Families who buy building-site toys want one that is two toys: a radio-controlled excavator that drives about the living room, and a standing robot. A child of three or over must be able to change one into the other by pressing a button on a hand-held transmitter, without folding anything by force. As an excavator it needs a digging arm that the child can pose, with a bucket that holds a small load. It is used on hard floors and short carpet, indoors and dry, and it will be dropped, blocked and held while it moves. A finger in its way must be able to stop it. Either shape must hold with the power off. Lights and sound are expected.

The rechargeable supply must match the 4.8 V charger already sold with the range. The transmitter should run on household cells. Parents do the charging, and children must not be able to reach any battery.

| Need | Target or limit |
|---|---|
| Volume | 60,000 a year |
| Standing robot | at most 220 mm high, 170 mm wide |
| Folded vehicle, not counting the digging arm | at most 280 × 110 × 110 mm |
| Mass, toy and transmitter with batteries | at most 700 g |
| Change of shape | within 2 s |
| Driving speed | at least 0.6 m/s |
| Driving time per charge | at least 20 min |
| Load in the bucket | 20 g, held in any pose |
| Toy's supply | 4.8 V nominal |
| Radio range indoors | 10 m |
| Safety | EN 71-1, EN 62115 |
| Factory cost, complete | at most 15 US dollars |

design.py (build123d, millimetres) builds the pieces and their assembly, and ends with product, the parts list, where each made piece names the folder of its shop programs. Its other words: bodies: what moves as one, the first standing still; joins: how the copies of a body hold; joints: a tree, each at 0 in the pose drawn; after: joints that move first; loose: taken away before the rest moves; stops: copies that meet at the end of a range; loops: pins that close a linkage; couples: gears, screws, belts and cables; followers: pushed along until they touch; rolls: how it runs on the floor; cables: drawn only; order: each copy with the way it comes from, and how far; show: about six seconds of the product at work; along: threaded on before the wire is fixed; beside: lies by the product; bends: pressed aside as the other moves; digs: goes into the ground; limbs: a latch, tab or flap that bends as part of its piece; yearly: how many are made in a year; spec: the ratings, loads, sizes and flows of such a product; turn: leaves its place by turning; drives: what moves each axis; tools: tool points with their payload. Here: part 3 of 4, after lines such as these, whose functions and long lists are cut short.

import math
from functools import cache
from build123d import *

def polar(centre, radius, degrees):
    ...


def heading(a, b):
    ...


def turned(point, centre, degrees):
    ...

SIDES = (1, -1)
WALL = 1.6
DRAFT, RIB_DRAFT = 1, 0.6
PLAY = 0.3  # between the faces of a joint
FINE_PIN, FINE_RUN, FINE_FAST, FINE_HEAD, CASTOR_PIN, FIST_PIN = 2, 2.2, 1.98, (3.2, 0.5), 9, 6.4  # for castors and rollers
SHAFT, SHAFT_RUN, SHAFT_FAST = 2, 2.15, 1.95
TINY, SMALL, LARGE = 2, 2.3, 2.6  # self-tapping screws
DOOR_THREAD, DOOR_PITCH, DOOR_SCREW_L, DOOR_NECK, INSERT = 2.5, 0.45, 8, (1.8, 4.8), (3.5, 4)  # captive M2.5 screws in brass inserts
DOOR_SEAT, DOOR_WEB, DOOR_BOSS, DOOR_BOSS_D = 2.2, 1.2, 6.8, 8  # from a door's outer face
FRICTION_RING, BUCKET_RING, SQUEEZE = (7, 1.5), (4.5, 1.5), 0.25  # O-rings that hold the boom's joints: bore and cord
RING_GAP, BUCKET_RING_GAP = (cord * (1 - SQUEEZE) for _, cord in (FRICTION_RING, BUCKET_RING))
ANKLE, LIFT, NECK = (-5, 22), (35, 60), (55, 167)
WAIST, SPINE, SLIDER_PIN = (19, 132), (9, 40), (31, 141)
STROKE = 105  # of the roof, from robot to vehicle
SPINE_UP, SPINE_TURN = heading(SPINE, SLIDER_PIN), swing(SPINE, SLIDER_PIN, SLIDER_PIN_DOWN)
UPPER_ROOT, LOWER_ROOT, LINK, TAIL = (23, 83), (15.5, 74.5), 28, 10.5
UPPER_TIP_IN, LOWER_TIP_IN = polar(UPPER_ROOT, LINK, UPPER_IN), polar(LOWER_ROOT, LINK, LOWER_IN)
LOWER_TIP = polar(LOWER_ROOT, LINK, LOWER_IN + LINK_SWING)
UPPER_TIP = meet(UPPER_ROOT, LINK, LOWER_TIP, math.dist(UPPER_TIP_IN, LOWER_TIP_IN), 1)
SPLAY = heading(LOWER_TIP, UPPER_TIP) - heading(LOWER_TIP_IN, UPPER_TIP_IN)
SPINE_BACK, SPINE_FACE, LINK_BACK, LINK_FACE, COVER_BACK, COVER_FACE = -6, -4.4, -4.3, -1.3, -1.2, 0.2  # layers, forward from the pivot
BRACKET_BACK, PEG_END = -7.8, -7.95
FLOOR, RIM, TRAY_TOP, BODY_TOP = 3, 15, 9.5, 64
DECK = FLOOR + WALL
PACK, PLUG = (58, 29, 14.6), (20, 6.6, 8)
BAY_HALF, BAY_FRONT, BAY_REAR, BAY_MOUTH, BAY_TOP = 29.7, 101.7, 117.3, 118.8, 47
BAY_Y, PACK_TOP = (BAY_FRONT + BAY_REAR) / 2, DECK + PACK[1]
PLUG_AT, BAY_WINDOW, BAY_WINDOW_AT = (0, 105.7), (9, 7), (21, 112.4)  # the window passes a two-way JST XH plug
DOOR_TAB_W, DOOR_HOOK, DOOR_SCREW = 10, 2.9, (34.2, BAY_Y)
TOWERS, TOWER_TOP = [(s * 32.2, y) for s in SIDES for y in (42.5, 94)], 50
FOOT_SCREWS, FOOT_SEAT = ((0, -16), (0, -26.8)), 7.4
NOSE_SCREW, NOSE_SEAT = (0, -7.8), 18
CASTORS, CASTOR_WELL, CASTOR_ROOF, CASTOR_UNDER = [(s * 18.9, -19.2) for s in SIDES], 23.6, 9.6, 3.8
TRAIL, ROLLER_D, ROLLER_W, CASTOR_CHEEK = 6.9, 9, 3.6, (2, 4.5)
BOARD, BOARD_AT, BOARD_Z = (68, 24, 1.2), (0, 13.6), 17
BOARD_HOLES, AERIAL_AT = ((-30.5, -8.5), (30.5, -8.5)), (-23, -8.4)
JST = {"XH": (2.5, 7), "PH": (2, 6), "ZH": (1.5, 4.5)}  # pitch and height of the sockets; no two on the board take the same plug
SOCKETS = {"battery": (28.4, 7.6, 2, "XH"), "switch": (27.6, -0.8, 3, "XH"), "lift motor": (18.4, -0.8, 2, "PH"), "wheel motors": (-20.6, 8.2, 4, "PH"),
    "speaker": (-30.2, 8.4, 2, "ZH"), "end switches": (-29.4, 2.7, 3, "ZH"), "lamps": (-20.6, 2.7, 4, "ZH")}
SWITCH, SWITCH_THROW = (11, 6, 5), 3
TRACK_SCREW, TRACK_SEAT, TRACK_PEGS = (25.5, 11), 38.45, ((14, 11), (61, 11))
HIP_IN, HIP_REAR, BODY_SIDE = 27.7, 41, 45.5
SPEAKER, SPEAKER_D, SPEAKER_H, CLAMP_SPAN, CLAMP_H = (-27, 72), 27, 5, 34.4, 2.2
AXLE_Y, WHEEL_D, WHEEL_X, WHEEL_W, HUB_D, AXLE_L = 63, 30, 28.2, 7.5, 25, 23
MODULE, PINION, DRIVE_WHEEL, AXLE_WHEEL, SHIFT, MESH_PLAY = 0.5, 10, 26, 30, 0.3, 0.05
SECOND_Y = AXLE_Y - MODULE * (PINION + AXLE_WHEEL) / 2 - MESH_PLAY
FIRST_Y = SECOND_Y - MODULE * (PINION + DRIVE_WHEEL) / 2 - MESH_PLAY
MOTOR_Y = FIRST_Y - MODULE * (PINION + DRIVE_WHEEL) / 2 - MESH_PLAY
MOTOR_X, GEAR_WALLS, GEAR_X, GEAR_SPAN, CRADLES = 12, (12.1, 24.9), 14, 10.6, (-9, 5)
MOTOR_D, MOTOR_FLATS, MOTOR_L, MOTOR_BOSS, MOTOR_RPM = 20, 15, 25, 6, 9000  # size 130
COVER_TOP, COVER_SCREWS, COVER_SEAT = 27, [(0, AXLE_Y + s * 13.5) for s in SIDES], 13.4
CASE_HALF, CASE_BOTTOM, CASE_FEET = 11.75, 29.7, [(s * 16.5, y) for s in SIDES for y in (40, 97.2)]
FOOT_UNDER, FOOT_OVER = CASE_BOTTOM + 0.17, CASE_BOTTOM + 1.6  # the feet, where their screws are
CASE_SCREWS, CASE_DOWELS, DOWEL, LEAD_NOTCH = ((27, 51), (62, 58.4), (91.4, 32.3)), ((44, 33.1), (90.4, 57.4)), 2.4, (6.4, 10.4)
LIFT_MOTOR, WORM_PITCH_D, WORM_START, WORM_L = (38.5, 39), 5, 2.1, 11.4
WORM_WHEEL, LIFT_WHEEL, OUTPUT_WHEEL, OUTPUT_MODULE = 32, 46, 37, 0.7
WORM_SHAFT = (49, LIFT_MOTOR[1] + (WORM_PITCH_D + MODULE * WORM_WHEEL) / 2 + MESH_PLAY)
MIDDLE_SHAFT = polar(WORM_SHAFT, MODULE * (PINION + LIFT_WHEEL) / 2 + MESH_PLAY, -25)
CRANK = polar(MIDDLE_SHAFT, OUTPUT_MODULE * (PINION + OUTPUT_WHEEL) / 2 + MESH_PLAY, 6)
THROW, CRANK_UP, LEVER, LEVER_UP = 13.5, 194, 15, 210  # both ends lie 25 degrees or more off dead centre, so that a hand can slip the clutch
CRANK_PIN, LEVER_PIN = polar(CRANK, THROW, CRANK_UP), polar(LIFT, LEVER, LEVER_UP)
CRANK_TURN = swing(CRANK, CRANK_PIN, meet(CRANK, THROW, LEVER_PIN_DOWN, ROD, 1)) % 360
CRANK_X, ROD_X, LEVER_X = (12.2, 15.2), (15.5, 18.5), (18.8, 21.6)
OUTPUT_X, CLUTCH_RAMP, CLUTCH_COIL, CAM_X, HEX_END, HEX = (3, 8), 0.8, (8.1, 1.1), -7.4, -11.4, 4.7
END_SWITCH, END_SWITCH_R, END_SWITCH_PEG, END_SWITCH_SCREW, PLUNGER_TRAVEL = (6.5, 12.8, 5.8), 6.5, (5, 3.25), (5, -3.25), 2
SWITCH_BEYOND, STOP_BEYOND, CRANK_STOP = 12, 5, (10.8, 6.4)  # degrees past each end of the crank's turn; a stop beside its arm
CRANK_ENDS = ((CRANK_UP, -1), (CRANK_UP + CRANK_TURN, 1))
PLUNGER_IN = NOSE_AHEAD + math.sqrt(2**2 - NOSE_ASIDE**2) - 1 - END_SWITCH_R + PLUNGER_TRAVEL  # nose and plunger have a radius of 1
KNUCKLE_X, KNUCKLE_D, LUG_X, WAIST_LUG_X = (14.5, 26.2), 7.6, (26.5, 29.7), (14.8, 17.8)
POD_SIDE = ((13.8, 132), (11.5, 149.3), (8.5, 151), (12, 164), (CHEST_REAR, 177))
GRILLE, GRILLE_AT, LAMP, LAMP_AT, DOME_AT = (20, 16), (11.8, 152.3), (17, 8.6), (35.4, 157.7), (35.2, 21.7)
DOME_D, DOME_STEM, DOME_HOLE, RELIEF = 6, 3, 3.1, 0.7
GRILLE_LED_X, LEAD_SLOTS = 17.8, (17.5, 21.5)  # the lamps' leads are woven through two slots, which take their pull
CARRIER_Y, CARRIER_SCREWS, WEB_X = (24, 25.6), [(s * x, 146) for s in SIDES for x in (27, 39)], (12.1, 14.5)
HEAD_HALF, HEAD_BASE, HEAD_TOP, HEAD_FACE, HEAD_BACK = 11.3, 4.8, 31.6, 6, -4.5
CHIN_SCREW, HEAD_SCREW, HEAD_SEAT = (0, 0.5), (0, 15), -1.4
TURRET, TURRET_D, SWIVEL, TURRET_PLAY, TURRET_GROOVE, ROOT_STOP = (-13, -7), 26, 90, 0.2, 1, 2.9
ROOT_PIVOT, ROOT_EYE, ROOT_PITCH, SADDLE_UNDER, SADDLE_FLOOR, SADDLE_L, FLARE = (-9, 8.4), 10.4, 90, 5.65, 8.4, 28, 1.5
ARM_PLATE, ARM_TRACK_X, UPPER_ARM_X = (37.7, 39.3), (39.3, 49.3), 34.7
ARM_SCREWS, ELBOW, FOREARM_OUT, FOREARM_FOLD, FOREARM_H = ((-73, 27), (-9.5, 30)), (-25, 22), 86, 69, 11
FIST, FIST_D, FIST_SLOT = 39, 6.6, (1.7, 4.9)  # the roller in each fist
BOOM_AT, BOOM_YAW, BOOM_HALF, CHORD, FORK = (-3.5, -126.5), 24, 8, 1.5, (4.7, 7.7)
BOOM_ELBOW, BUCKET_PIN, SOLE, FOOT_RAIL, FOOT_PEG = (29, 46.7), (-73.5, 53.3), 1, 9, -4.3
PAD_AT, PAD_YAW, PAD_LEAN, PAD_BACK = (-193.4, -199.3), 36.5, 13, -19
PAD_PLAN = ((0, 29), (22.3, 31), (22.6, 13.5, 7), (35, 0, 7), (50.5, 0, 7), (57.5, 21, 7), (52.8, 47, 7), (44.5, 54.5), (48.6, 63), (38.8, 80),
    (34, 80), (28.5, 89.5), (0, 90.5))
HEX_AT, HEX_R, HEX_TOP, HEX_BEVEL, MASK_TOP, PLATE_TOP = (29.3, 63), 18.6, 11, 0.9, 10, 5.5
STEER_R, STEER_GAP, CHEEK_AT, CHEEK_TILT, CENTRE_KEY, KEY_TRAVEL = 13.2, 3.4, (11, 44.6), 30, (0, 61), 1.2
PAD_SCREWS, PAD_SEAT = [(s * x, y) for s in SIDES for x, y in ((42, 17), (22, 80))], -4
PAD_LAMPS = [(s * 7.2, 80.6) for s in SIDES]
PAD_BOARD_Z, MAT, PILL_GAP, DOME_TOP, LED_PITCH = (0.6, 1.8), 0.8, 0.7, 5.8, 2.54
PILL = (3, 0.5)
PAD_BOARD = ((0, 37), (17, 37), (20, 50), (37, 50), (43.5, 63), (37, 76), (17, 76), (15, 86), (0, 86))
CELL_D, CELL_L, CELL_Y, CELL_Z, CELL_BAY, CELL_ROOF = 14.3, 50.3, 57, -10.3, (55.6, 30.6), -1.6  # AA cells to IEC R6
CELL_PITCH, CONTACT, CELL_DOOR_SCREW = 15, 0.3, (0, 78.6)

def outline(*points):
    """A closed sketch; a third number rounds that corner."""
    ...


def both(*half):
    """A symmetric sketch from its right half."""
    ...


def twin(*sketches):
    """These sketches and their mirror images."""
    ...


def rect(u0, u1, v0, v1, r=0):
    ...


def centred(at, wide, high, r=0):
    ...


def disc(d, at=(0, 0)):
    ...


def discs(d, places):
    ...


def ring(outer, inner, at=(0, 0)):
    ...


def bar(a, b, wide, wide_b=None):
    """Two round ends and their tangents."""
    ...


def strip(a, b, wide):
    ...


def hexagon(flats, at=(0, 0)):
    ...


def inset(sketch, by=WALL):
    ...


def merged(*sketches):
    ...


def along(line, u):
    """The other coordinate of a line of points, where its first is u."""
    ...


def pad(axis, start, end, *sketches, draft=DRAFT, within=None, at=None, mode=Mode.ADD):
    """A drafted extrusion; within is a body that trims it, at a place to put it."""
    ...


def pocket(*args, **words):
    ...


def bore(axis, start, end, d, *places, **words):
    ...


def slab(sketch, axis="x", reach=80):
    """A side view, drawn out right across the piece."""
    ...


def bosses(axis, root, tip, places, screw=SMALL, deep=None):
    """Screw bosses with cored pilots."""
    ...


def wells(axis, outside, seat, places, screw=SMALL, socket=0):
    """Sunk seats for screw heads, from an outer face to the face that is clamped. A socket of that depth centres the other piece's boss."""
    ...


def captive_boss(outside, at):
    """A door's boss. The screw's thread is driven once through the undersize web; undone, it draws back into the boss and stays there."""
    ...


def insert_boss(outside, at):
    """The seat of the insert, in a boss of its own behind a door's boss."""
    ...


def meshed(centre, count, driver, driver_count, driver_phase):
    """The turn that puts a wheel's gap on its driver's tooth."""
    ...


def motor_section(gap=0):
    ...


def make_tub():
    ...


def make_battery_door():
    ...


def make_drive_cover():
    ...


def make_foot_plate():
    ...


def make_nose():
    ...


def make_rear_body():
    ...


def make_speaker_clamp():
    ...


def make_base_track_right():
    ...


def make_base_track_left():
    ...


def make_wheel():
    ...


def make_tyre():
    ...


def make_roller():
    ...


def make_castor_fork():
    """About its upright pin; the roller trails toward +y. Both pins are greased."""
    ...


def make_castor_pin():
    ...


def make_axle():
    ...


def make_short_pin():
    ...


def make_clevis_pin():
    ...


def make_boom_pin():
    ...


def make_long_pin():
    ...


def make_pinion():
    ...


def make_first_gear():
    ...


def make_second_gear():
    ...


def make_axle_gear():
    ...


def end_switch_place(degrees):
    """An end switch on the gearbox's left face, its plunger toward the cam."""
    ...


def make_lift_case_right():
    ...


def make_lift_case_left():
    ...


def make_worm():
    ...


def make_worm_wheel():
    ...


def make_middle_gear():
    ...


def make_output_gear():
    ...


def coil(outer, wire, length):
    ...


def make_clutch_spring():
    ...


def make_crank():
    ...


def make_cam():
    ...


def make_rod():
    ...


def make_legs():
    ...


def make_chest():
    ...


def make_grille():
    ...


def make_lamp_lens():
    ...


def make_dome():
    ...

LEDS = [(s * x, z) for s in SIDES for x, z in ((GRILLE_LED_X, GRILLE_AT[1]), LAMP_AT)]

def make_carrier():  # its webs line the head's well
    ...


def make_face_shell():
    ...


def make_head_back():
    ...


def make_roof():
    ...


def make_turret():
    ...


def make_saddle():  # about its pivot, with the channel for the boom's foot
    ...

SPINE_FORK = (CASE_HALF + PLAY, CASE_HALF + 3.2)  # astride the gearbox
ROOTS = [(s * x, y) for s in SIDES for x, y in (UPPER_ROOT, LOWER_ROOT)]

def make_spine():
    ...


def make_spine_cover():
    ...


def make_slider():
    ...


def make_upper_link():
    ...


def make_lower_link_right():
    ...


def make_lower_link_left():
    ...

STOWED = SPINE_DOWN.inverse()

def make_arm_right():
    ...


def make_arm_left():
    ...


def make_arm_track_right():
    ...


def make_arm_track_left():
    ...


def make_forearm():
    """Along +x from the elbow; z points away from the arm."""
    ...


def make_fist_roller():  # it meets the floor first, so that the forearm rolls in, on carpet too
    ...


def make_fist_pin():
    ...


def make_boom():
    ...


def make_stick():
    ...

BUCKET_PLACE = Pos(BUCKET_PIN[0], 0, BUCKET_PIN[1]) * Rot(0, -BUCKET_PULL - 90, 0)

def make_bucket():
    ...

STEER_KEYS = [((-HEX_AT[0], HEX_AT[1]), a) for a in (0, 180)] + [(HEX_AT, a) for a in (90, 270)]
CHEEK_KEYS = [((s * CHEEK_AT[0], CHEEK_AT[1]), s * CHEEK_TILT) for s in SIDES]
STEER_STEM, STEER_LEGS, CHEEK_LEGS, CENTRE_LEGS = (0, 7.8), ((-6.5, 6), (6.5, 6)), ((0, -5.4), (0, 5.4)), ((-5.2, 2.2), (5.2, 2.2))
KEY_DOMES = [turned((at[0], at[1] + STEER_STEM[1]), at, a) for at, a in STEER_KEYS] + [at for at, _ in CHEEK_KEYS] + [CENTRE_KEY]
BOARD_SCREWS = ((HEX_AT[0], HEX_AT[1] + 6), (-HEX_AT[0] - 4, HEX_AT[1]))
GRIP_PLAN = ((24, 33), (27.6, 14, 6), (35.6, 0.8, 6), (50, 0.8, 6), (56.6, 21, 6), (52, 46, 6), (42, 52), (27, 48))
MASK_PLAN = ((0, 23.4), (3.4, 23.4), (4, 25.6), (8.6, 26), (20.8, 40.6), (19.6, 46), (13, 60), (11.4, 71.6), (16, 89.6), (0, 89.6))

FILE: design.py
def steer_key_plan():
    return (disc(2 * STEER_R) & rect(-11.4, 11.4, STEER_GAP, 20)).face()


def cheek_key_plan():
    return both((0, -7.6), (3.6, -5.4), (3.6, 3.6), (1.4, 7.4), (0, 7.4))


def centre_key_plan():
    return both((0, -7.4), (1, -7.4), (4.6, -4), (8.2, 3.2), (0, 8))


def key(plan, top, stem, legs, mark):
    """A hollow cap that comes up through the shell as far as its flange; its legs bottom on the board."""
    ceiling = top - WALL
    with BuildPart() as cap:
        pad("z", ceiling - 0.9, ceiling, inset(plan, -0.7), draft=0)
        pad("z", ceiling, top + 1.4, plan, draft=RIB_DRAFT)
        pocket("z", ceiling - 0.9, top + 0.1, inset(plan, 1.1))
        pad("z", top + 0.1, DOME_TOP, disc(2.6, stem), draft=RIB_DRAFT)
        pad("z", top + 0.1, PAD_BOARD_Z[1] + KEY_TRAVEL, *discs(1.6, legs), draft=RIB_DRAFT)
        pad("z", top + 1.4, top + 1.8, mark, draft=0)
    return cap.part


def make_steer_key():
    return key(steer_key_plan(), HEX_TOP, STEER_STEM, STEER_LEGS, both((0, 5), (7.6, 5), (0, 11.4)))


def make_cheek_key():
    return key(cheek_key_plan(), MASK_TOP, (0, 0), CHEEK_LEGS, inset(cheek_key_plan(), 0.9))


def make_centre_key():
    return key(centre_key_plan(), MASK_TOP, (0, 0), CENTRE_LEGS, both((0, 4), (6.2, 0.8), (7, 2.9), (0, 7)))


def make_transmitter_front():
    pods = twin(hexagon(HEX_R * math.sqrt(3), HEX_AT))
    grips, plan, mask = twin(outline(*GRIP_PLAN)), both(*PAD_PLAN), both(*MASK_PLAN)
    placed = lambda sketch, at, a: Pos(at) * Rot(0, 0, a) * sketch
    with BuildPart() as shell:
        pad("z", 0, PLATE_TOP, plan, draft=4)
        pad("z", 3, HEX_TOP - HEX_BEVEL, *pods, draft=4)
        pad("z", HEX_TOP - HEX_BEVEL, HEX_TOP, *(inset(p, (HEX_TOP - HEX_BEVEL - 3) * math.tan(math.radians(4))) for p in pods), draft=45)
        pad("z", 0, MASK_TOP, mask, draft=3)
        pad("z", PLATE_TOP - 1.5, PLATE_TOP + 3.4, *grips, draft=38)
        pocket("z", 0, PLATE_TOP - WALL, inset(plan), draft=4)
        pocket("z", 0, HEX_TOP - WALL, *(inset(p, 1.5) for p in pods), draft=2)
        pocket("z", 0, MASK_TOP - WALL, inset(mask), draft=2)
        pocket("z", PLATE_TOP - WALL, PLATE_TOP + 1.8, *(inset(g, 2) for g in grips), draft=38)
        windows = [placed(steer_key_plan(), *k) for k in STEER_KEYS] + [placed(cheek_key_plan(), *k)
            for k in CHEEK_KEYS] + [placed(centre_key_plan(), CENTRE_KEY, 0)]
        pocket("z", HEX_TOP + 1, MASK_TOP - WALL, *(inset(w, -0.2) for w in windows), *discs(3.1, PAD_LAMPS), draft=0)
        # Dishes round the steering keys, shoulder panels, crest, jaw line, chin strip with its ribs, and the grips' armour lines
        pocket("z", HEX_TOP, HEX_TOP - 0.4, *twin(disc(2 * STEER_R + 1.4, HEX_AT)), draft=0)
        jaw = both((0, 49.6), (2.2, 49.6), (4, 53.4), (6.6, 56.6), (10, 57.2), (10, 58.2), (6, 57.5), (3.1, 53.9), (1.6, 50.6), (0, 50.6))
        pad("z", MASK_TOP, MASK_TOP + 0.4, jaw, *twin(strip((2.2, 47), (3.4, 27), 0.9)), draft=0)
        pocket("z", PLATE_TOP, PLATE_TOP - 0.5, *twin(outline((17.4, 80.6), (31, 80.6), (27.2, 87), (18.6, 87))),
            outline((24.4, 14.6), (29.4, 7), (25.6, 19), (24.2, 24)), outline((-24.4, 14.6), (-29.4, 7), (-25.6, 19), (-24.2, 24)), draft=0)
        waves = [Pos(PAD_LAMPS[0]) * (ring(2 * r + 1.3, 2 * r - 1.3) & both((0, 0), (8, 8.4), (0, 8.4))).face() for r in (4, 6.8)]
        crest = outline((0, 79.4), (3, 76.4), (5.6, 77.8), (8, 72), (7, 71.6), (5.1, 76.4), (2.8, 75.2), (0, 78))
        pad("z", MASK_TOP, MASK_TOP + 0.4, *twin(*waves, crest), both((0, 25), (1.8, 26.6), (1.4, 35), (0.6, 44), (0, 44)), draft=0)
        lines = strip((37, 40), (46, 34), 1), strip((32.6, 30), (41, 24), 1), strip((47, 31), (48.6, 20), 1), strip((44.6, 44), (49, 35), 1)
        lines += strip((28.4, 40), (31.6, 32), 1), rect(41.6, 44.4, 8, 14), rect(41.6, 44.4, 15.4, 21)
        pocket("z", PLATE_TOP + 3.4, PLATE_TOP + 3, *twin(*lines), draft=0)
        # The aerial's stub
        pad("z", 0, 4, rect(-4.2, 4.2, 89.4, 95.4, 1), draft=5)
        pad("z", 0, 2.6, rect(-1.5, 1.5, 94, 101, 1), draft=5)
        pocket("z", 0, 2.4, rect(-2.6, 2.6, 88, 93.8))
        # Bosses
        bosses("z", PLATE_TOP + 2, PAD_SEAT, [p for p in PAD_SCREWS if p[1] < 50], deep=9)
        bosses("z", PLATE_TOP - 1, PAD_SEAT, [p for p in PAD_SCREWS if p[1] > 50], deep=7.6)
        bosses("z", HEX_TOP - WALL, PAD_BOARD_Z[1], BOARD_SCREWS)
    return shell.part


def make_transmitter_back():
    plan, (long, wide), floor = both(*PAD_PLAN), CELL_BAY, PAD_BACK + WALL
    bay, lug = centred((0, CELL_Y), long, wide), bar(CELL_DOOR_SCREW, (0, CELL_Y + 10), DOOR_BOSS_D + 0.8)
    with BuildPart() as shell:
        pad("z", 0, PAD_BACK, plan, draft=PAD_LEAN)
        pocket("z", 0, floor, inset(plan), draft=PAD_LEAN)
        pad("z", floor, CELL_ROOF, inset(bay, -1.5), draft=RIB_DRAFT)
        pad("z", floor, PAD_BACK + DOOR_BOSS + WALL, inset(lug, -1.4))
        insert_boss(PAD_BACK, CELL_DOOR_SCREW)
        pad("z", 0, -1.4, rect(-4.2, 4.2, 89.4, 95.4, 1), draft=5)  # shuts the aerial's stub
        pocket("z", PAD_BACK, CELL_ROOF - 1.4, bay, draft=RIB_DRAFT)
        pocket("z", PAD_BACK, PAD_BACK + DOOR_BOSS, lug)
        pocket("z", PAD_BACK, floor + 2, *twin(rect(8, 15, CELL_Y - wide / 2 - 2.6, CELL_Y - wide / 2 + 1)))
        # Slots for the contacts' tails, and ribs under the board's keys
        pocket("z", CELL_ROOF - 1.4, CELL_ROOF, *twin(*(centred((CONTACT_X - CONTACT, CELL_Y + s * CELL_PITCH / 2), 2 * CONTACT, TAIL_W + 0.2)
            for s in SIDES)), draft=0)
        pad("z", CELL_ROOF, PAD_BOARD_Z[0], *twin(centred((12, CELL_Y - 14), 5, 1.2), centred((23, CELL_Y + 14), 5, 1.2)), draft=0)
        wells("z", PAD_BACK, PAD_SEAT, PAD_SCREWS, socket=1.5)
    return shell.part


def make_cell_door():
    long, wide = CELL_BAY
    with BuildPart() as door:
        pad("z", PAD_BACK, PAD_BACK + 1.4, centred((0, CELL_Y), long - 0.5, wide - 0.5, 1), bar(CELL_DOOR_SCREW, (0, CELL_Y + 10), DOOR_BOSS_D + 0.2))
        pad("z", PAD_BACK, PAD_BACK + WALL, *twin(rect(8.5, 14.5, CELL_Y - wide / 2 - 1.2, CELL_Y - wide / 2 + 1)))
        pad("z", PAD_BACK + WALL, PAD_BACK + 2.8, *twin(rect(8.6, 14.4, CELL_Y - wide / 2 - 4, CELL_Y - wide / 2 - 0.1)))
        captive_boss(PAD_BACK, CELL_DOOR_SCREW)
    return door.part


def make_key_mat():
    base = PAD_BOARD_Z[1]
    plan = both((0, 37.2), (16, 37.2), (19, 51), (36.6, 51), (42.6, 63), (36.6, 75.4), (20, 75.4), (12, 70), (0, 70))
    with BuildPart() as mat:
        pad("z", base, base + MAT, plan, draft=0)
        pad("z", base + MAT, DOME_TOP - 1, *discs(8, KEY_DOMES), draft=35)
        pad("z", DOME_TOP - 1, DOME_TOP, *discs(4.2, KEY_DOMES), draft=5)
        pocket("z", base, DOME_TOP - 1.7, *discs(7.4, KEY_DOMES), draft=30)
        pad("z", DOME_TOP - 1.7, base + PILL_GAP + PILL[1], *discs(PILL[0] + 0.2, KEY_DOMES), draft=5)  # each is moulded onto a carbon pill
        bore("z", base, base + MAT, 5, *BOARD_SCREWS)
        for keys, legs in ((STEER_KEYS, STEER_LEGS), (CHEEK_KEYS, CHEEK_LEGS), ([(CENTRE_KEY, 0)], CENTRE_LEGS)):
            bore("z", base, base + MAT, 2, *(turned((x + u, y + v), (x, y), a) for (x, y), a in keys for u, v in legs))
    return mat.part


def make_transmitter_board():
    with BuildPart() as board:
        pad("z", 0, PAD_BOARD_Z[1] - PAD_BOARD_Z[0], both(*PAD_BOARD), draft=0)
        bore("z", 0, 2, SMALL + 0.3, *BOARD_SCREWS)
        bore("z", 0, 2, 0.9, *((x + s * LED_PITCH / 2, y) for x, y in PAD_LAMPS for s in SIDES))
    return board.part


TAIL_W, TAIL_L, TAIL_BEND = 2.6, 12.2, CELL_ROOF - CELL_Z - CONTACT  # from the cell's axis
CONTACT_EYE, CONTACT_EYE_D = (0, 10.9), 1.2


def tail_side(x, s):
    return (x + s * TAIL_W / 2, 7.2), (x + s * TAIL_W / 2, TAIL_L, 0.5)


CONTACT_PLAN = ((0, -5.5), (5.5, -5.5, 1), (5.5, 7.2, 1), *tail_side(0, 1), (0, TAIL_L))
BRIDGE_PLAN = ((0, -5.5), (13, -5.5, 1), (13, 7.2, 1), *tail_side(CELL_PITCH / 2, 1), *tail_side(CELL_PITCH / 2, -1)[::-1], (0, 7.2))
TAIL_OVER = Pos(0, TAIL_BEND + 2 * CONTACT, 2 * CONTACT) * Rot(90, 0, 0) * Pos(0, -TAIL_BEND - 0.75 * math.pi * CONTACT)


def flat_contact(plan, *eyes):
    with BuildPart() as flat:
        pad("z", 0, CONTACT, both(*plan), draft=0)
        for eye in eyes:
            bore("z", 0, CONTACT, CONTACT_EYE_D, eye)
    return flat.part


def fitted_contact(flat, *tails):
    """Its tails pass through the bay's roof, and are bent down on it."""
    bend = (ring(4 * CONTACT, 2 * CONTACT, (TAIL_BEND, 2 * CONTACT)) & rect(TAIL_BEND, TAIL_L, -1, 2 * CONTACT)).face()
    with BuildPart() as contact:
        add(flat & slab(rect(-9, TAIL_BEND, -1, 1)))
        for x in tails:
            pad("x", x - TAIL_W / 2, x + TAIL_W / 2, bend, draft=0)
        add([TAIL_OVER * end for end in (flat & slab(rect(TAIL_BEND + 0.75 * math.pi * CONTACT, TAIL_L, -1, 1))).solids()])
    return contact.part


def make_contact():
    return fitted_contact(flat_contact(CONTACT_PLAN, CONTACT_EYE), 0)


def make_bridge_contact():
    return fitted_contact(flat_contact(BRIDGE_PLAN), *(s * CELL_PITCH / 2 for s in SIDES))


CONTACT_X = CELL_BAY[0] / 2 - 0.2
CELL_COIL, CELL_SPRING = (4.6, 0.4), 2 * (CONTACT_X - CONTACT) - CELL_L


def make_cell_spring():
    return coil(*CELL_COIL, CELL_SPRING)


def make_receiver_board():
    with BuildPart() as board:
        pad("z", 0, BOARD[2], centred((0, 0), *BOARD[:2]), draft=0)
        bore("z", 0, BOARD[2], SMALL + 0.3, *BOARD_HOLES)
    return board.part


# ---------------------------------------------------------------- bought parts

def screw(d, length, flange=None):
    with BuildPart() as part:
        with BuildSketch(Plane.XZ):
            head = 0.95 * d
            rim = ((flange / 2, 0), (flange / 2, 0.5), (head, 0.5)) if flange else ((head, 0),)
            add(outline((0, -length), (0.25, -length), (d / 2, 0.8 * d - length), (d / 2, 0), *rim, (head, 0.45 * d), (0.63 * d, 0.83 * d), (0, 0.83 * d)))
        revolve(axis=Axis.Z)
        pocket("z", 0.83 * d, 0.35 * d, merged(centred((0, 0), d, 0.55), centred((0, 0), 0.55, d)), draft=0)
    return part.part


def make_screw():
    return screw(SMALL, 7)


def make_short_screw():
    return screw(SMALL, 6)


def make_switch_screw():
    return screw(TINY, 10)


def make_gearbox_screw():
    return screw(SMALL, 18)


def make_base_screw():
    return screw(LARGE, 8)


def make_washer_screw():
    return screw(SMALL, 5, flange=7)


def make_door_screw():
    (neck, long), r = DOOR_NECK, DOOR_THREAD / 2
    with BuildPart() as part:
        with BuildSketch(Plane.XZ):
            add(outline((0, -DOOR_SCREW_L), (r - 0.3, -DOOR_SCREW_L), (r, 0.3 - DOOR_SCREW_L), (r, -long), (neck / 2, -long), (neck / 2, 0),
                (2.5, 0), (2.5, 0.9), (1.5, 2.1), (0, 2.1)))
        revolve(axis=Axis.Z)
        pocket("z", 2.1, 0.8, merged(centred((0, 0), DOOR_THREAD, 0.55), centred((0, 0), 0.55, DOOR_THREAD)), draft=0)
    return part.part


def make_insert():
    with BuildPart() as part:
        pad("z", 0, -INSERT[1], ring(INSERT[0], DOOR_THREAD), draft=0)
    return part.part


def make_carbon_pill():
    with BuildPart() as pill:
        pad("z", 0, PILL[1], disc(PILL[0]), draft=0)
    return pill.part


def dowel(length):
    with BuildPart() as part:
        pad("z", 0, length, disc(SHAFT), draft=0)
        chamfer(part.edges().filter_by(GeomType.CIRCLE), 0.2)
    return part.part


def make_drive_shaft():
    return dowel(14)


def make_lift_shaft():
    return dowel(20)


MOTOR_TAGS = [(s * 3, 6.2, -MOTOR_L - 2) for s in SIDES]


def make_motor():
    with BuildPart() as motor:
        pad("z", -MOTOR_L, 0, Rot(0, 0, 90) * motor_section(), draft=0)
        pad("z", 0, 1.6, disc(MOTOR_BOSS), draft=0)
        pad("z", -MOTOR_L, -MOTOR_L - 2, disc(10), *(centred(tag[:2], 0.5, 1.6) for tag in MOTOR_TAGS), centred((0, 6.3), 4, 1.8, 0.8), draft=0)
        bore("z", -MOTOR_L, 1.6, SHAFT + 0.06, (0, 0))
        bore("z", -19, -5, 13, (0, 0))
    return motor.part


def make_armature():
    with BuildPart() as armature:
        pad("z", 0.1 - MOTOR_L, 9.5, disc(SHAFT), draft=0)
        pad("z", -18.9, -5.1, disc(12.4), draft=0)
    return armature.part


def make_pack():
    long, wide, high = PACK
    with BuildPart() as pack:
        pad("y", -wide / 2, wide / 2, centred((0, high / 2), long, high, high / 2 - 0.1), draft=0)
    return pack.part


def make_battery_plug():
    with BuildPart() as plug:
        pad("z", 0, PLUG[2], centred((0, 0), *PLUG[:2], 0.6), draft=0)
    return plug.part

def make_power_switch():
    with BuildPart() as switch:
        pad("z", 0, SWITCH[2], centred((0, 0), *SWITCH[:2]), draft=0)
        pad("z", SWITCH[2], SWITCH[2] + 3, *(centred((x, 0), 0.5, 1.4) for x in (-2.8, 0, 2.8)), draft=0)
        pocket("z", 0, 2, centred((0, 0), 6, 3.1), draft=0)
    return switch.part


def make_switch_knob():
    with BuildPart() as knob:
        pad("z", -2.2, 1.95, centred((0, 0), 3, 3), draft=0)
    return knob.part


def make_end_switch():
    deep, long, thick = END_SWITCH
    with BuildPart() as switch:
        pad("z", 0, thick, rect(0, deep, -long / 2, long / 2), draft=0)
        pad("z", 2.4, 3.4, *(rect(deep, deep + 3, v - 0.25, v + 0.25) for v in (-5.1, 0, 5.1)), draft=0)
        pocket("z", 1.35, 4.45, rect(0, PLUNGER_TRAVEL + 1.2, -1.05, 1.05), draft=0)
        bore("z", 0, thick, TINY + 0.15, END_SWITCH_PEG, END_SWITCH_SCREW)
    return switch.part


def make_plunger():
    with BuildPart() as plunger:
        pad("z", 1.4, 4.4, merged(disc(2, (1 - PLUNGER_TRAVEL, 0)), rect(1 - PLUNGER_TRAVEL, 1.2, -1, 1)), draft=0)
    return plunger.part


def make_speaker():
    with BuildPart() as speaker:
        pad("z", 0, -2, disc(SPEAKER_D), draft=0)
        pad("z", -2, -SPEAKER_H, disc(17), draft=0)
        pad("z", -2, -3, centred((10.6, 0), 3, 7), draft=0)
        pocket("z", 0, -1, disc(SPEAKER_D - 3), draft=60)
    return speaker.part


def make_led():
    with BuildPart() as led:
        pad("z", 0, 5.16, disc(3), draft=0)
        fillet(led.edges().sort_by(Axis.Z)[-1], 1.4)
        pad("z", 0, 1, disc(3.8), draft=0)
        pad("z", 0, -4, *(centred((s * 1.25, 0), 0.5, 0.5) for s in SIDES), draft=0)
    return led.part


def make_cell():
    with BuildPart() as cell:
        pad("z", 0, CELL_L - 1.2, disc(CELL_D), draft=0)
        chamfer(cell.edges().filter_by(GeomType.CIRCLE), 0.4)
        pad("z", CELL_L - 1.2, CELL_L, disc(5.1), draft=0)
    return cell.part


def o_ring(inner, cord):
    with BuildPart() as rubber:
        Torus((inner + cord) / 2, cord / 2)
    return rubber.part


def make_friction_ring():
    return o_ring(*FRICTION_RING)


def make_bucket_ring():
    return o_ring(*BUCKET_RING)


# ---------------------------------------------------------------- places

X, Y, Z = Vector(1, 0, 0), Vector(0, 1, 0), Vector(0, 0, 1)


def facing(at, way, across=None):
    """A place whose z points that way."""
    return Plane(at, x_dir=across, z_dir=way).location


def on_x(x, centre, degrees=0):
    """A place on an axis across the toy."""
    return Pos(x, *centre) * Plane.YZ.location * Rot(0, 0, degrees)


def side_pins(x, centre):
    return [facing((s * x, *centre), s * X) for s in SIDES]


def tops(z, way, places, frame=Location()):
    return [frame * facing((*at, z), way * Z) for at in places]


def link_place(side, root, tip):
    return SPINE_PLACE * Pos(side * root[0], root[1]) * Rot(0, 0, side * heading(root, tip))


ROOF = Pos(0, *LIFT) * Rot(-STROKE, 0, 0) * Pos(0, -LIFT[0], -LIFT[1])
HEAD = Pos(0, *NECK) * Rot(180 - STROKE, 0, 0)
TURRET_PLACE = ROOF * Pos(*TURRET, BODY_TOP + TURRET_PLAY) * Rot(0, 0, -SWIVEL)
SADDLE = TURRET_PLACE * Pos(0, *ROOT_PIVOT)
SPINE_PLACE = Pos(0, *SPINE) * Rot(SPINE_UP, 0, 0)
ARMS = [SPINE_PLACE * Pos(s * LOWER_TIP[0], LOWER_TIP[1]) * Rot(0, 0, s * SPLAY) * Pos(-s * LOWER_TIP_IN[0], -LOWER_TIP_IN[1]) for s in SIDES]
FOREARMS = [arm * STOWED * facing((s * UPPER_ARM_X, *ELBOW), -s * X, (0, *polar((0, 0), 1, 180 + FOREARM_OUT))) for s, arm in zip(SIDES, ARMS)]
UPPER_LINKS = [link_place(s, UPPER_ROOT, UPPER_TIP) * Rot(0, 0, 90 - 90 * s) for s in SIDES]
LOWER_LINKS = [link_place(s, LOWER_ROOT, LOWER_TIP) for s in SIDES]
BOOM = Pos(BOOM_AT) * Rot(0, 0, BOOM_YAW)
BOOM_MOUNTED = SADDLE * Pos(0, SADDLE_L, SADDLE_FLOOR - SOLE) * Rot(0, 0, 90)
PAD = Pos(PAD_AT) * Rot(0, 0, PAD_YAW) * Rot(90 - PAD_LEAN, 0, 0)

TRAINS = [Pos(0, AXLE_Y) * Rot(0, 0, 90 - 90 * s) * Pos(0, -AXLE_Y) for s in SIDES]
MOTOR_AT, FIRST_AT, SECOND_AT, AXLE_AT = ((y, RIM) for y in (MOTOR_Y, FIRST_Y, SECOND_Y, AXLE_Y))
FIRST_PHASE = meshed(FIRST_AT, DRIVE_WHEEL, MOTOR_AT, PINION, 0)
SECOND_PHASE = meshed(SECOND_AT, DRIVE_WHEEL, FIRST_AT, PINION, FIRST_PHASE)
AXLE_PHASE = meshed(AXLE_AT, AXLE_WHEEL, SECOND_AT, PINION, SECOND_PHASE)
MIDDLE_PHASE = meshed(MIDDLE_SHAFT, PINION, CRANK, OUTPUT_WHEEL, CRANK_UP)
WORM_WHEEL_PHASE = meshed(WORM_SHAFT, PINION, MIDDLE_SHAFT, LIFT_WHEEL, MIDDLE_PHASE)
MOTORS = [*(train * on_x(MOTOR_X, MOTOR_AT, 90) for train in TRAINS), facing((0, *LIFT_MOTOR), Y, X)]
WORM = facing((0, LIFT_MOTOR[0] + WORM_START, LIFT_MOTOR[1]), Y, Z) * Rot(0, 0, -WORM_WHEEL * WORM_WHEEL_PHASE)
CRANK_PLACE = on_x(0, CRANK, CRANK_UP)
END_SWITCHES = [end_switch_place(end + s * SWITCH_BEYOND) for end, s in CRANK_ENDS]
ROLLERS = [on_x(x, (y + TRAIL, ROLLER_D / 2)) for x, y in CASTORS]
FISTS = [forearm * Pos(FIST, 0, sum(FIST_SLOT) / 2) for forearm in FOREARMS]
DOORS = [facing((*DOOR_SCREW, FLOOR), -Z), PAD * facing((*CELL_DOOR_SCREW, PAD_BACK), -Z)]  # at their screws
CHEST_LEDS = [facing((x, CARRIER_Y[1] + 1, z), -Y, X) for x, z in LEDS]
SPEAKER_TOP = BODY_TOP - WALL

KEYS = [PAD * Pos(at) * Rot(0, 0, a) for at, a in (*STEER_KEYS, *CHEEK_KEYS, (CENTRE_KEY, 0))]
CELL_AXES = [PAD * facing((0, CELL_Y + s * CELL_PITCH / 2, CELL_Z), s * X) for s in SIDES]
CONTACTS = [PAD * facing((CONTACT_X, CELL_Y + s * CELL_PITCH / 2, CELL_Z), -X, -Y) for s in SIDES]
BRIDGE = PAD * facing((-CONTACT_X, CELL_Y, CELL_Z), X, Y)

# Fastenings, each by what it holds
SCREWS = {
    "nose": tops(NOSE_SEAT + WALL, 1, [NOSE_SCREW]),
    "base tracks": side_pins(TRACK_SEAT + WALL, TRACK_SCREW),
    "gearbox": tops(FOOT_OVER, 1, CASE_FEET),
    "speaker": tops(SPEAKER_TOP - SPEAKER_H - CLAMP_H, -1, [(SPEAKER[0], SPEAKER[1] + s * CLAMP_SPAN / 2) for s in SIDES]),
    "cam": [facing((HEX_END - WALL, *CRANK), -X)],
    "right arm": [ARMS[0] * STOWED * facing((ARM_PLATE[0], *at), -X) for at in ARM_SCREWS],
    "left arm": [ARMS[1] * STOWED * facing((-ARM_PLATE[0], *at), X) for at in ARM_SCREWS],
    "chest": [facing((x, CARRIER_Y[1], z), Y) for x, z in CARRIER_SCREWS],
    "chin": tops(HEAD_FACE, 1, [CHIN_SCREW], HEAD),
    "head": tops(HEAD_SEAT - WALL, -1, [HEAD_SCREW], HEAD),
    "transmitter": tops(PAD_SEAT - WALL, -1, PAD_SCREWS, PAD),
    "transmitter board": tops(PAD_BOARD_Z[0], -1, BOARD_SCREWS, PAD),
}
SHORT_SCREWS = {"board": tops(BOARD[2], 1, BOARD_HOLES, Pos(*BOARD_AT, BOARD_Z)), "spine": tops(COVER_FACE, 1, ROOTS, SPINE_PLACE)}
BASE_SCREWS = {"cover": tops(COVER_SEAT + WALL, 1, COVER_SCREWS), "foot": tops(FOOT_SEAT - WALL, -1, FOOT_SCREWS), "body": tops(TOWER_TOP - WALL, -1, TOWERS)}
WASHER_SCREWS = {
    "elbow": [forearm * Pos(0, 0, WALL + PLAY) for forearm in FOREARMS],
    "turret": [TURRET_PLACE * facing((0, 0, -WALL - TURRET_PLAY), -Z)],
    "upper": [link * facing((LINK, 0, PEG_END), -Z) for link in UPPER_LINKS],
    "lower": [link * facing((s * LINK, 0, PEG_END), -Z) for s, link in zip(SIDES, LOWER_LINKS)],
    "rod": [on_x(ROD_X[1] + PLAY, CRANK_PIN)],
}
SHORT_PINS = {
    "ankle": side_pins(LUG_X[1] + 0.05, ANKLE),
    "spine": side_pins(SPINE_FORK[1], SPINE),
    "waist": side_pins(WAIST_LUG_X[1], WAIST),
    "neck": side_pins(WEB_X[1], NECK),
    "slider": side_pins(WEB_X[1], SLIDER_PIN),
}
CASTOR_PINS = {"swivel": tops(CASTOR_UNDER - 0.2, -1, CASTORS), "roller": [place * Pos(0, 0, CASTOR_CHEEK[1]) for place in ROLLERS]}
LEVER_PIN_PLACE = on_x(LEVER_X[1], LEVER_PIN)
LONG_PINS = side_pins(BODY_SIDE - 0.45, LIFT)
BOOM_PINS = [SADDLE * facing((FORK[1] + 0.05, 0, 0), X), *(BOOM * facing((u, FORK[1] + lift, v), Y)
    for (u, v), lift in ((BOOM_ELBOW, 0), (BUCKET_PIN, 0.05)))]
FRICTION_RINGS = {
    "swivel": [TURRET_PLACE * Pos(0, 0, (TURRET_GROOVE - TURRET_PLAY) / 2)],
    "root": [SADDLE * place for place in side_pins(FORK[0] - RING_GAP / 2, (0, 0))],
    "elbow": [BOOM * facing((BOOM_ELBOW[0], s * (FORK[0] - RING_GAP / 2), BOOM_ELBOW[1]), s * Y) for s in SIDES],
}
BUCKET_RINGS = [BOOM * facing((BUCKET_PIN[0], s * (FORK[0] - BUCKET_RING_GAP / 2), BUCKET_PIN[1]), s * Y) for s in SIDES]


def every(groups):
    return [place for places in groups.values() for place in places]


if __name__ == "__main__":
    motor, armature, pinion, first_gear, second_gear, axle_gear = make_motor(), make_armature(), make_pinion(), make_first_gear(), make_second_gear(), make_axle_gear()
    axle, wheel, tyre, roller, drive_shaft, lift_shaft = make_axle(), make_wheel(), make_tyre(), make_roller(), make_drive_shaft(), make_lift_shaft()
    end_switch, plunger, grille, lamp_lens, dome, led = make_end_switch(), make_plunger(), make_grille(), make_lamp_lens(), make_dome(), make_led()
    castor_fork, upper_link, forearm, steer_key, cheek_key = make_castor_fork(), make_upper_link(), make_forearm(), make_steer_key(), make_cheek_key()
    contact, cell_spring, cell, friction_ring, bucket_ring = make_contact(), make_cell_spring(), make_cell(), make_friction_ring(), make_bucket_ring()
    small_screw, short_screw, gearbox_screw, base_screw, washer_screw = make_screw(), make_short_screw(), make_gearbox_screw(), make_base_screw(), make_washer_screw()
    switch_screw, short_pin, castor_pin, long_pin, boom_pin = make_switch_screw(), make_short_pin(), make_castor_pin(), make_long_pin(), make_boom_pin()
    fist_roller, fist_pin, door_screw, insert, carbon_pill = make_fist_roller(), make_fist_pin(), make_door_screw(), make_insert(), make_carbon_pill()
    assembly = Compound(children=[
        Location() * make_tub(),  # Tub-1
        Location() * make_battery_door(),  # Battery door-1
        Location() * make_drive_cover(),  # Drive cover-1
        Location() * make_foot_plate(),  # Foot plate-1
        Location() * make_nose(),  # Nose-1
        Location() * make_rear_body(),  # Rear body-1
        Location() * make_base_track_right(),  # Base track right-1
        Location() * make_base_track_left(),  # Base track left-1
        Pos(*SPEAKER, SPEAKER_TOP) * make_speaker(),  # Speaker-1
        Pos(*SPEAKER, SPEAKER_TOP - SPEAKER_H) * make_speaker_clamp(),  # Speaker clamp-1
        facing((0, BAY_Y + PACK[2] / 2, DECK + PACK[1] / 2), -Y, X) * make_pack(),  # Pack-1
        Pos(*PLUG_AT, PACK_TOP) * make_battery_plug(),  # Battery plug-1
        Pos(0, AXLE_Y, DECK) * make_power_switch(),  # Power switch-1
        Pos(SWITCH_THROW / 2, AXLE_Y, DECK) * make_switch_knob(),  # Switch knob-1
        Pos(*BOARD_AT, BOARD_Z) * make_receiver_board(),  # Receiver board-1
        *[place * motor for place in MOTORS],  # Motor
        *[place * armature for place in MOTORS],  # Armature
        *[train * on_x(GEAR_X, MOTOR_AT) * pinion for train in TRAINS],  # Pinion
        *[train * on_x(GEAR_X, FIRST_AT, FIRST_PHASE) * first_gear for train in TRAINS],  # First gear
        *[train * on_x(GEAR_X, SECOND_AT, SECOND_PHASE) * second_gear for train in TRAINS],  # Second gear
        *[train * on_x(GEAR_X, AXLE_AT, AXLE_PHASE) * axle_gear for train in TRAINS],  # Axle gear
        *[train * on_x(GEAR_WALLS[0] + 0.2, at) * drive_shaft for train in TRAINS for at in (FIRST_AT, SECOND_AT)],  # Drive shaft
        *[train * on_x(WHEEL_X + WHEEL_W - 1.1, AXLE_AT) * axle for train in TRAINS],  # Axle
        *[train * on_x(WHEEL_X, AXLE_AT) * wheel for train in TRAINS],  # Wheel
        *[train * on_x(WHEEL_X, AXLE_AT) * tyre for train in TRAINS],  # Tyre
        *[Pos(at) * castor_fork for at in CASTORS],  # Castor fork
        *[place * roller for place in ROLLERS],  # Roller
        Location() * make_lift_case_right(),  # Lift case right-1
        Location() * make_lift_case_left(),  # Lift case left-1
        WORM * make_worm(),  # Worm-1
        on_x(0, WORM_SHAFT, WORM_WHEEL_PHASE) * make_worm_wheel(),  # Worm wheel-1
        on_x(0, MIDDLE_SHAFT, MIDDLE_PHASE) * make_middle_gear(),  # Middle gear-1
        *[on_x(-9.3, at) * lift_shaft for at in (WORM_SHAFT, MIDDLE_SHAFT)],  # Lift shaft
        CRANK_PLACE * make_output_gear(),  # Output gear-1
        on_x(CAM_X, CRANK) * make_clutch_spring(),  # Clutch spring-1
        CRANK_PLACE * make_crank(),  # Crank-1
        CRANK_PLACE * make_cam(),  # Cam-1
        on_x(0, CRANK_PIN, heading(CRANK_PIN, LEVER_PIN)) * make_rod(),  # Rod-1
        *[place * end_switch for place in END_SWITCHES],  # End switch
        *[place * Pos(pressed, 0) * plunger for place, pressed in zip(END_SWITCHES, (PLUNGER_IN, 0))],  # Plunger
        Location() * make_legs(),  # Legs-1
        Location() * make_chest(),  # Chest-1
        Location() * make_carrier(),  # Carrier-1
        *[Pos(s * GRILLE_AT[0], 0) * grille for s in SIDES],  # Grille
        *[Pos(s * LAMP_AT[0], 0) * lamp_lens for s in SIDES],  # Lamp lens
        *[Pos(s * DOME_AT[0], DOME_AT[1], along(POD_SIDE[-2:], DOME_AT[1]) + RELIEF) * dome for s in SIDES],  # Dome
        *[place * led for place in (*CHEST_LEDS, *tops(MASK_TOP - 5, 1, PAD_LAMPS, PAD))],  # LED
        ROOF * make_roof(),  # Roof-1
        HEAD * make_face_shell(),  # Face shell-1
        HEAD * make_head_back(),  # Head back-1
        TURRET_PLACE * make_turret(),  # Turret-1
        SADDLE * make_saddle(),  # Saddle-1
        SPINE_PLACE * make_spine(),  # Spine-1
        SPINE_PLACE * make_spine_cover(),  # Spine cover-1
        SPINE_PLACE * make_slider(),  # Slider-1
        *[place * upper_link for place in UPPER_LINKS],  # Upper link
        LOWER_LINKS[0] * make_lower_link_right(),  # Lower link right-1
        LOWER_LINKS[1] * make_lower_link_left(),  # Lower link left-1
        ARMS[0] * make_arm_right(),  # Arm right-1
        ARMS[1] * make_arm_left(),  # Arm left-1
        ARMS[0] * make_arm_track_right(),  # Arm track right-1
        ARMS[1] * make_arm_track_left(),  # Arm track left-1
        *[place * forearm for place in FOREARMS],  # Forearm
        *[place * fist_roller for place in FISTS],  # Fist roller
        *[place * Pos(0, 0, FIST_PIN / 2) * fist_pin for place in FISTS],  # Fist pin
        BOOM * make_boom(),  # Boom-1
        BOOM * make_stick(),  # Stick-1
        BOOM * BUCKET_PLACE * make_bucket(),  # Bucket-1
        PAD * make_transmitter_front(),  # Transmitter front-1
        PAD * make_transmitter_back(),  # Transmitter back-1
        PAD * make_cell_door(),  # Cell door-1
        *[place * steer_key for place in KEYS[:4]],  # Steer key
        *[place * cheek_key for place in KEYS[4:6]],  # Cheek key
        KEYS[6] * make_centre_key(),  # Centre key-1
        PAD * make_key_mat(),  # Key mat-1
        *[place * carbon_pill for place in tops(PAD_BOARD_Z[1] + PILL_GAP, 1, KEY_DOMES, PAD)],  # Carbon pill
        PAD * Pos(0, 0, PAD_BOARD_Z[0]) * make_transmitter_board(),  # Transmitter board-1
        *[place * contact for place in CONTACTS],  # Contact
        BRIDGE * make_bridge_contact(),  # Bridge contact-1
        *[axis * Pos(0, 0, CONTACT - CONTACT_X) * cell_spring for axis in CELL_AXES],  # Cell spring
        *[axis * Pos(0, 0, CONTACT - CONTACT_X + CELL_SPRING) * cell for axis in CELL_AXES],  # Cell
        *[place * short_pin for place in every(SHORT_PINS)],  # Short pin
        *[place * castor_pin for place in every(CASTOR_PINS)],  # Castor pin
        LEVER_PIN_PLACE * make_clevis_pin(),  # Clevis pin-1
        *[place * long_pin for place in LONG_PINS],  # Long pin
        *[place * boom_pin for place in BOOM_PINS],  # Boom pin
        *[place * friction_ring for place in every(FRICTION_RINGS)],  # Friction ring
        *[place * bucket_ring for place in BUCKET_RINGS],  # Bucket ring
        *[place * small_screw for place in every(SCREWS)],  # Screw
        *[place * short_screw for place in every(SHORT_SCREWS)],  # Short screw
        *[place * facing((*END_SWITCH_SCREW, 0), -Z) * switch_screw for place in END_SWITCHES],  # Switch screw
        *[facing((-CASE_HALF, *at), -X) * gearbox_screw for at in CASE_SCREWS],  # Gearbox screw
        *[place * base_screw for place in every(BASE_SCREWS)],  # Base screw
        *[place * washer_screw for place in every(WASHER_SCREWS)],  # Washer screw
        *[place * Pos(0, 0, -DOOR_SEAT) * door_screw for place in DOORS],  # Door screw
        *[place * Pos(0, 0, -DOOR_BOSS) * insert for place in DOORS],  # Insert
    ])


# ---------------------------------------------------------------- product

def point(place, *at):
    return [round(v, 3) for v in (place * Pos(*at)).position]


def way(place, axis=Z):
    return [round(v, 5) for v in (place * Pos(axis)).position - place.position]


def copies(name, count):
    return [f"{name}-{k + 1}" for k in range(count)]


def numbered(name, groups):
    """The copies' names, group by group."""
    names = iter(copies(name, len(every(groups))))
    return {job: [next(names) for _ in places] for job, places in groups.items()}


def made(material, finish, *names, **words):
    return {name: {"folder": name.lower().replace(" ", "_"), "material": material, "finish": finish, **words} for name in names}


def hinge(name, on, moves, place, **words):
    return {"name": name, "type": "hinge", "on": on, "moves": moves, "at": point(place, 0, 0, 0), "axis": way(place), **words}


def slide(name, on, moves, place, axis, travel, **words):
    return {"name": name, "type": "slide", "on": on, "moves": moves, "at": point(place, 0, 0, 0), "axis": way(place, axis), "range": travel, **words}


def loop(first, second, place, **words):
    return {"between": [first, second], "at": point(place, 0, 0, 0), "axis": way(place), **words}


def put(names, place, travel, axis=Z):
    """A step of assembly: these come in along an axis of that place."""
    return {"put": [names] if isinstance(names, str) else names, "from": way(place, axis), "travel": travel}


def hooked(door, edge):
    """A door whose tabs are slid in aslant over an edge; then it swings shut."""
    return {"put": [door], "turn": {"at": point(edge, 0, 0, 0), "axis": way(edge, X), "angle": -25},
        "path": [way(edge * Rot(-25, 0, 0), 3 * Y), way(edge, -20 * Z)]}


def group(name, first, *steps):
    return {"group": name, "steps": [{"put": [first] if isinstance(first, str) else first}, *steps]}


def carried(start, end, along):
    """The turn-slide that takes start to end, sliding along a given line: point, axis, turn and slide."""
    move = end * start.inverse()
    x, y, z = (Vector(way(move, axis)) for axis in (X, Y, Z))
    about = Vector(y.Z - z.Y, z.X - x.Z, x.Y - y.X).normalized()
    turn = math.acos((x.X + y.Y + z.Z - 1) / 2)
    travel = move.position.dot(about) / along.dot(about)
    chord = move.position - along * travel
    return list((chord + about.cross(chord) / math.tan(turn / 2)) / 2), list(about), math.degrees(turn), travel


def wire(d, colour, *runs):
    """A lead through the points of each run: a body, a place, and points in that place."""
    stops = [(body, Vector(point(place, *at))) for body, place, *points in runs for at in points]
    ways = [(b[1] - a[1]).normalized() for a, b in zip([stops[0], *stops], [*stops[1:], stops[-1]])]
    return {"d": d, "finish": f"{colour} plastic", "through": [[body, list(at), [round(v, 3) for v in ahead]] for (body, at), ahead in zip(stops, ways)]}


def plugged(socket, pin, toward):
    """A lead's start in its socket, and its arch toward a heading."""
    x, y, count, series = SOCKETS[socket]
    pitch, high = JST[series]
    at, top = (x + pitch * (pin - (count - 1) / 2), BOARD_AT[1] + y), BOARD_Z + BOARD[2] + high
    return "base", HERE, (*at, top), (*at, top + 1), (*polar(at, 1.3, toward), top + 4.2), (*polar(at, 4.4, toward), top + 5.4)


def base_leads(k, colour):
    """One of each pair of leads in the base."""
    s, gap, tag, y, z = 2 * k - 1, 1.5 * k, MOTOR_X - MOTOR_L - 2, MOTOR_Y - MOTOR_TAGS[0][1], RIM - 3 * (2 * k - 1)
    end, plug, rear, (u, v) = PLUG[0] / 2, (PLUG_AT[1], PACK_TOP + PLUG[2] / 2 + 1.25 * s), BAY_REAR - 2.4, BAY_WINDOW_AT
    tail = lambda way, high: [(way * 10, rear, high), (way * (end + 6), rear - 1.4, high), (way * (end + 8.4), BAY_Y + 0.6, (high + plug[1]) / 2),
        (way * (end + 5), plug[0] + 0.6, plug[1]), (way * end, *plug)]
    return [
        # Both halves of the battery's lead are long enough to bring the plug out of the bay
        wire(SUPPLY, colour, ("base", HERE, (-24 + 2 * gap, rear - 1, PACK_TOP), (-18 + gap, rear, PACK_TOP + 2.6 - gap), *tail(1, PACK_TOP + 2.6 - gap))),
        wire(SUPPLY, colour, plugged("battery", k, 110), ("base", HERE, (24 + gap, 38, 31.6), (24 + gap, 76, 32), (24 + gap, 92, 44), (23.6 + gap, 102, 51),
            (u + 1.6 + gap, v - 2.4, 50.4), (u + 0.4 + gap, v, BAY_TOP - 0.6), (u - 4, rear - 0.6, PACK_TOP + 9.8 - gap), *tail(-1, PACK_TOP + 9.8 - gap))),
        wire(SUPPLY, colour, plugged("switch", 2 * k, 100 + 30 * k), ("base", HERE, (22.4 + gap, 24, 31), (21.6 + gap, 38, 28.6), (18 + gap, 47 + gap, 28.3),
            (8 + gap, 51 + gap, 28.3), (2.8 * k, AXLE_Y - 6.4 + gap, 27.6), (2.8 * k, AXLE_Y - 1, 22), (2.8 * k, AXLE_Y, DECK + SWITCH[2] + 3))),
        wire(POWER, colour, plugged("wheel motors", k, 95), ("base", HERE, (2 * k - 24, 30.6, 26), (2 * k - 22.4, y + 0.8, z + 3), (tag, y, z))),
        wire(POWER, colour, plugged("wheel motors", k + 2, 100), ("base", HERE, (gap - 22.6, 38, 28.6), (gap - 22.6, 82, 28.3), (-15, 91.8 - gap, 28.3),
            (19, 91.8 - gap, 28.3), (23.6 - gap, 93.6 - gap, 25), (21.6 - k, 2 * AXLE_Y - y - 0.6, z + 2.6), (-tag, 2 * AXLE_Y - y, z))),
        wire(POWER, colour, plugged("lift motor", k, -120), ("base", HERE, (12 + k, 7.4 - gap, 27), (5 - k, 7.4 - gap, 25.6), (-1.2 * s, 7.4, 28),
            (-1.2 * s, 7.8, 31), (-3 * s, LIFT_MOTOR[0] - MOTOR_L - 2, 32.8))),
        wire(SIGNAL, colour, plugged("speaker", k, 70), ("base", HERE, (gap - 26, 36, 38), (gap - 22, 52, 52), (-19.6 + k, 63, 57.6),
            (SPEAKER[0] + 10 + k, SPEAKER[1] + 2 * s, SPEAKER_TOP - 3))),
    ]


def end_switch_leads():
    """One lead to each end switch, and a return that they share."""
    ahead = lambda v: ("base", END_SWITCHES[0], (END_SWITCH[0] + 8, v, 2), (END_SWITCH[0] + 3, v, 2.9))
    astern = lambda v: ("base", END_SWITCHES[1], *((END_SWITCH[0] + u, v, w) for u, w in ((3, -4), (7, -1), (6, 2.4), (3, 2.9))))
    return [
        wire(SIGNAL, "green", plugged("end switches", 2, 60), ("base", HERE, (-22, 36, 38)), ahead(0)),
        wire(SIGNAL, "black", plugged("end switches", 1, 60), ("base", HERE, (-23, 36, 35.6)), ahead(5.1)),
        wire(SIGNAL, "black", ("base", END_SWITCHES[0], *((END_SWITCH[0] + u, 5.1, w) for u, w in ((3, 2.4), (4.4, -1), (0, -4.4)))), astern(5.1)),
        wire(SIGNAL, "green", plugged("end switches", 0, 60), ("base", HERE, (-24.4, 36, 34), (-23, 76, 35)), astern(0)),
    ]


def lamp_leads(side):
    """Through the spine's axis, up the channel in its back, in a free bow to the carrier's slots, and through one side's two lamps in series."""
    legs = lambda centre, s: [(side * (centre[0] + s * LED_PITCH / 2), CARRIER_Y[1] + y, centre[1]) for y in (7, 5)]
    grille, (inner, outer), leads = (GRILLE_LED_X, GRILLE_AT[1]), LEAD_SLOTS, []
    for k, colour, end in ((0, "yellow", [(side * 19.6, 34, 148), (side * 17, 35, 151), *legs(grille, -1)]),
        (1, "blue", [(side * 27, 35, 149), (side * 35, 36, 156), *legs(LAMP_AT, 1)])):
        x, z = side * (0.45 + 0.9 * k), 145.2 - k
        spine = [(x - 18.4, 14, -6), (x - 14, 21, -11), (x - 3, 23, -8.6), (x, 28, -6.8), (x, 36, -6.8), (x, 68, -6.8), (x, 75, -6.8),
            (side * (6 + k), 82 - k, -7.6), (side * (17 + k), 86 - k, -9)]
        woven = [(inner + k, 38 + k, z + 2), (inner, 27, z), (inner, 24, z), ((inner + outer) / 2, 21.9, z), (outer, 24, z), (outer, 28, z)]
        leads.append(wire(SIGNAL, colour, plugged("lamps", 1 + side + k, -90)[:4], ("base", HERE, (x - 20, 11.4, 31), (x - 19.6, *SPINE)),
            ("spine", SPINE_PLACE, *spine), ("chest", HERE, *((side * u, v, w) for u, v, w in woven), *end)))
    return [*leads, wire(SIGNAL, "white", ("chest", HERE, *legs(grille, 1)[::-1], (side * 22, 35, 153.4), (side * 31, 35, 156.6), *legs(LAMP_AT, -1)))]


HERE = Location()
SUPPLY, POWER, SIGNAL = 1.3, 1, 0.7  # 22, 26 and 30 AWG leads
HANDS = (("right", 1), ("left", 2))
ORANGE, BLACK, WHITE = "#ff8c26 plastic", "#1c1c1e plastic", "#f0eee6 plastic"
screws, base_screws, washer_screws = numbered("Screw", SCREWS), numbered("Base screw", BASE_SCREWS), numbered("Washer screw", WASHER_SCREWS)
short_screws, rings = numbered("Short screw", SHORT_SCREWS), numbered("Friction ring", FRICTION_RINGS)
short_pins, castor_pins, pills = numbered("Short pin", SHORT_PINS), numbered("Castor pin", CASTOR_PINS), copies("Carbon pill", len(KEY_DOMES))
key_names = [*copies("Steer key", 4), *copies("Cheek key", 2), "Centre key-1"]
key_jobs = ("forward key", "back key", "left key", "right key", "sound key", "demo key", "transform key")
CARRY_AT, CARRY_ABOUT, CARRY_TURN, CARRY_SLIDE = carried(BOOM, BOOM_MOUNTED, X)
CARRY_CLEAR = CARRY_SLIDE + 220
FOLDED, ROLLING, UNFOLDED = ({"right elbow": -angle, "left elbow": angle} for angle in (FOREARM_FOLD, 34, 0))
FISTS_DOWN, FISTS_ROLLING = 92, 107  # of the crank: the fists' rollers meet the floor, and have run half way out
MOTOR = "130 brushed DC motor 4.8 V, 9000 rpm at 0.45 A, stall 1.6 A, with knurled shaft and 100 nF suppressor"
SLIDE_SWITCH = "slide switch 11 x 6 x 5, throw 3, 3 A 6 V"
MICRO_SWITCH = "long-stroke micro switch 12.8 x 5.8 x 6.5, closes at 0.7 of 2 mm travel, 0.1 A 30 V"
EXCAVATOR = {**FOLDED, "transform": CRANK_TURN, "boom clip.slide": CARRY_SLIDE, "boom clip.turn": CARRY_TURN}

product = {
    "name": "RC transforming excavator robot",
    "yearly": 60000,
    "pieces": {
        **made("ABS", ORANGE, "Foot plate", "Rear body", "Legs", "Chest", "Carrier", "Roof", "Face shell", "Head back", "Turret", "Saddle",
            "Arm right", "Arm left", "Forearm", "Boom", "Stick"),
        **made("ABS", BLACK, "Tub", "Battery door", "Drive cover", "Nose", "Base track right", "Base track left", "Arm track right", "Arm track left",
            "Speaker clamp", "Wheel"),
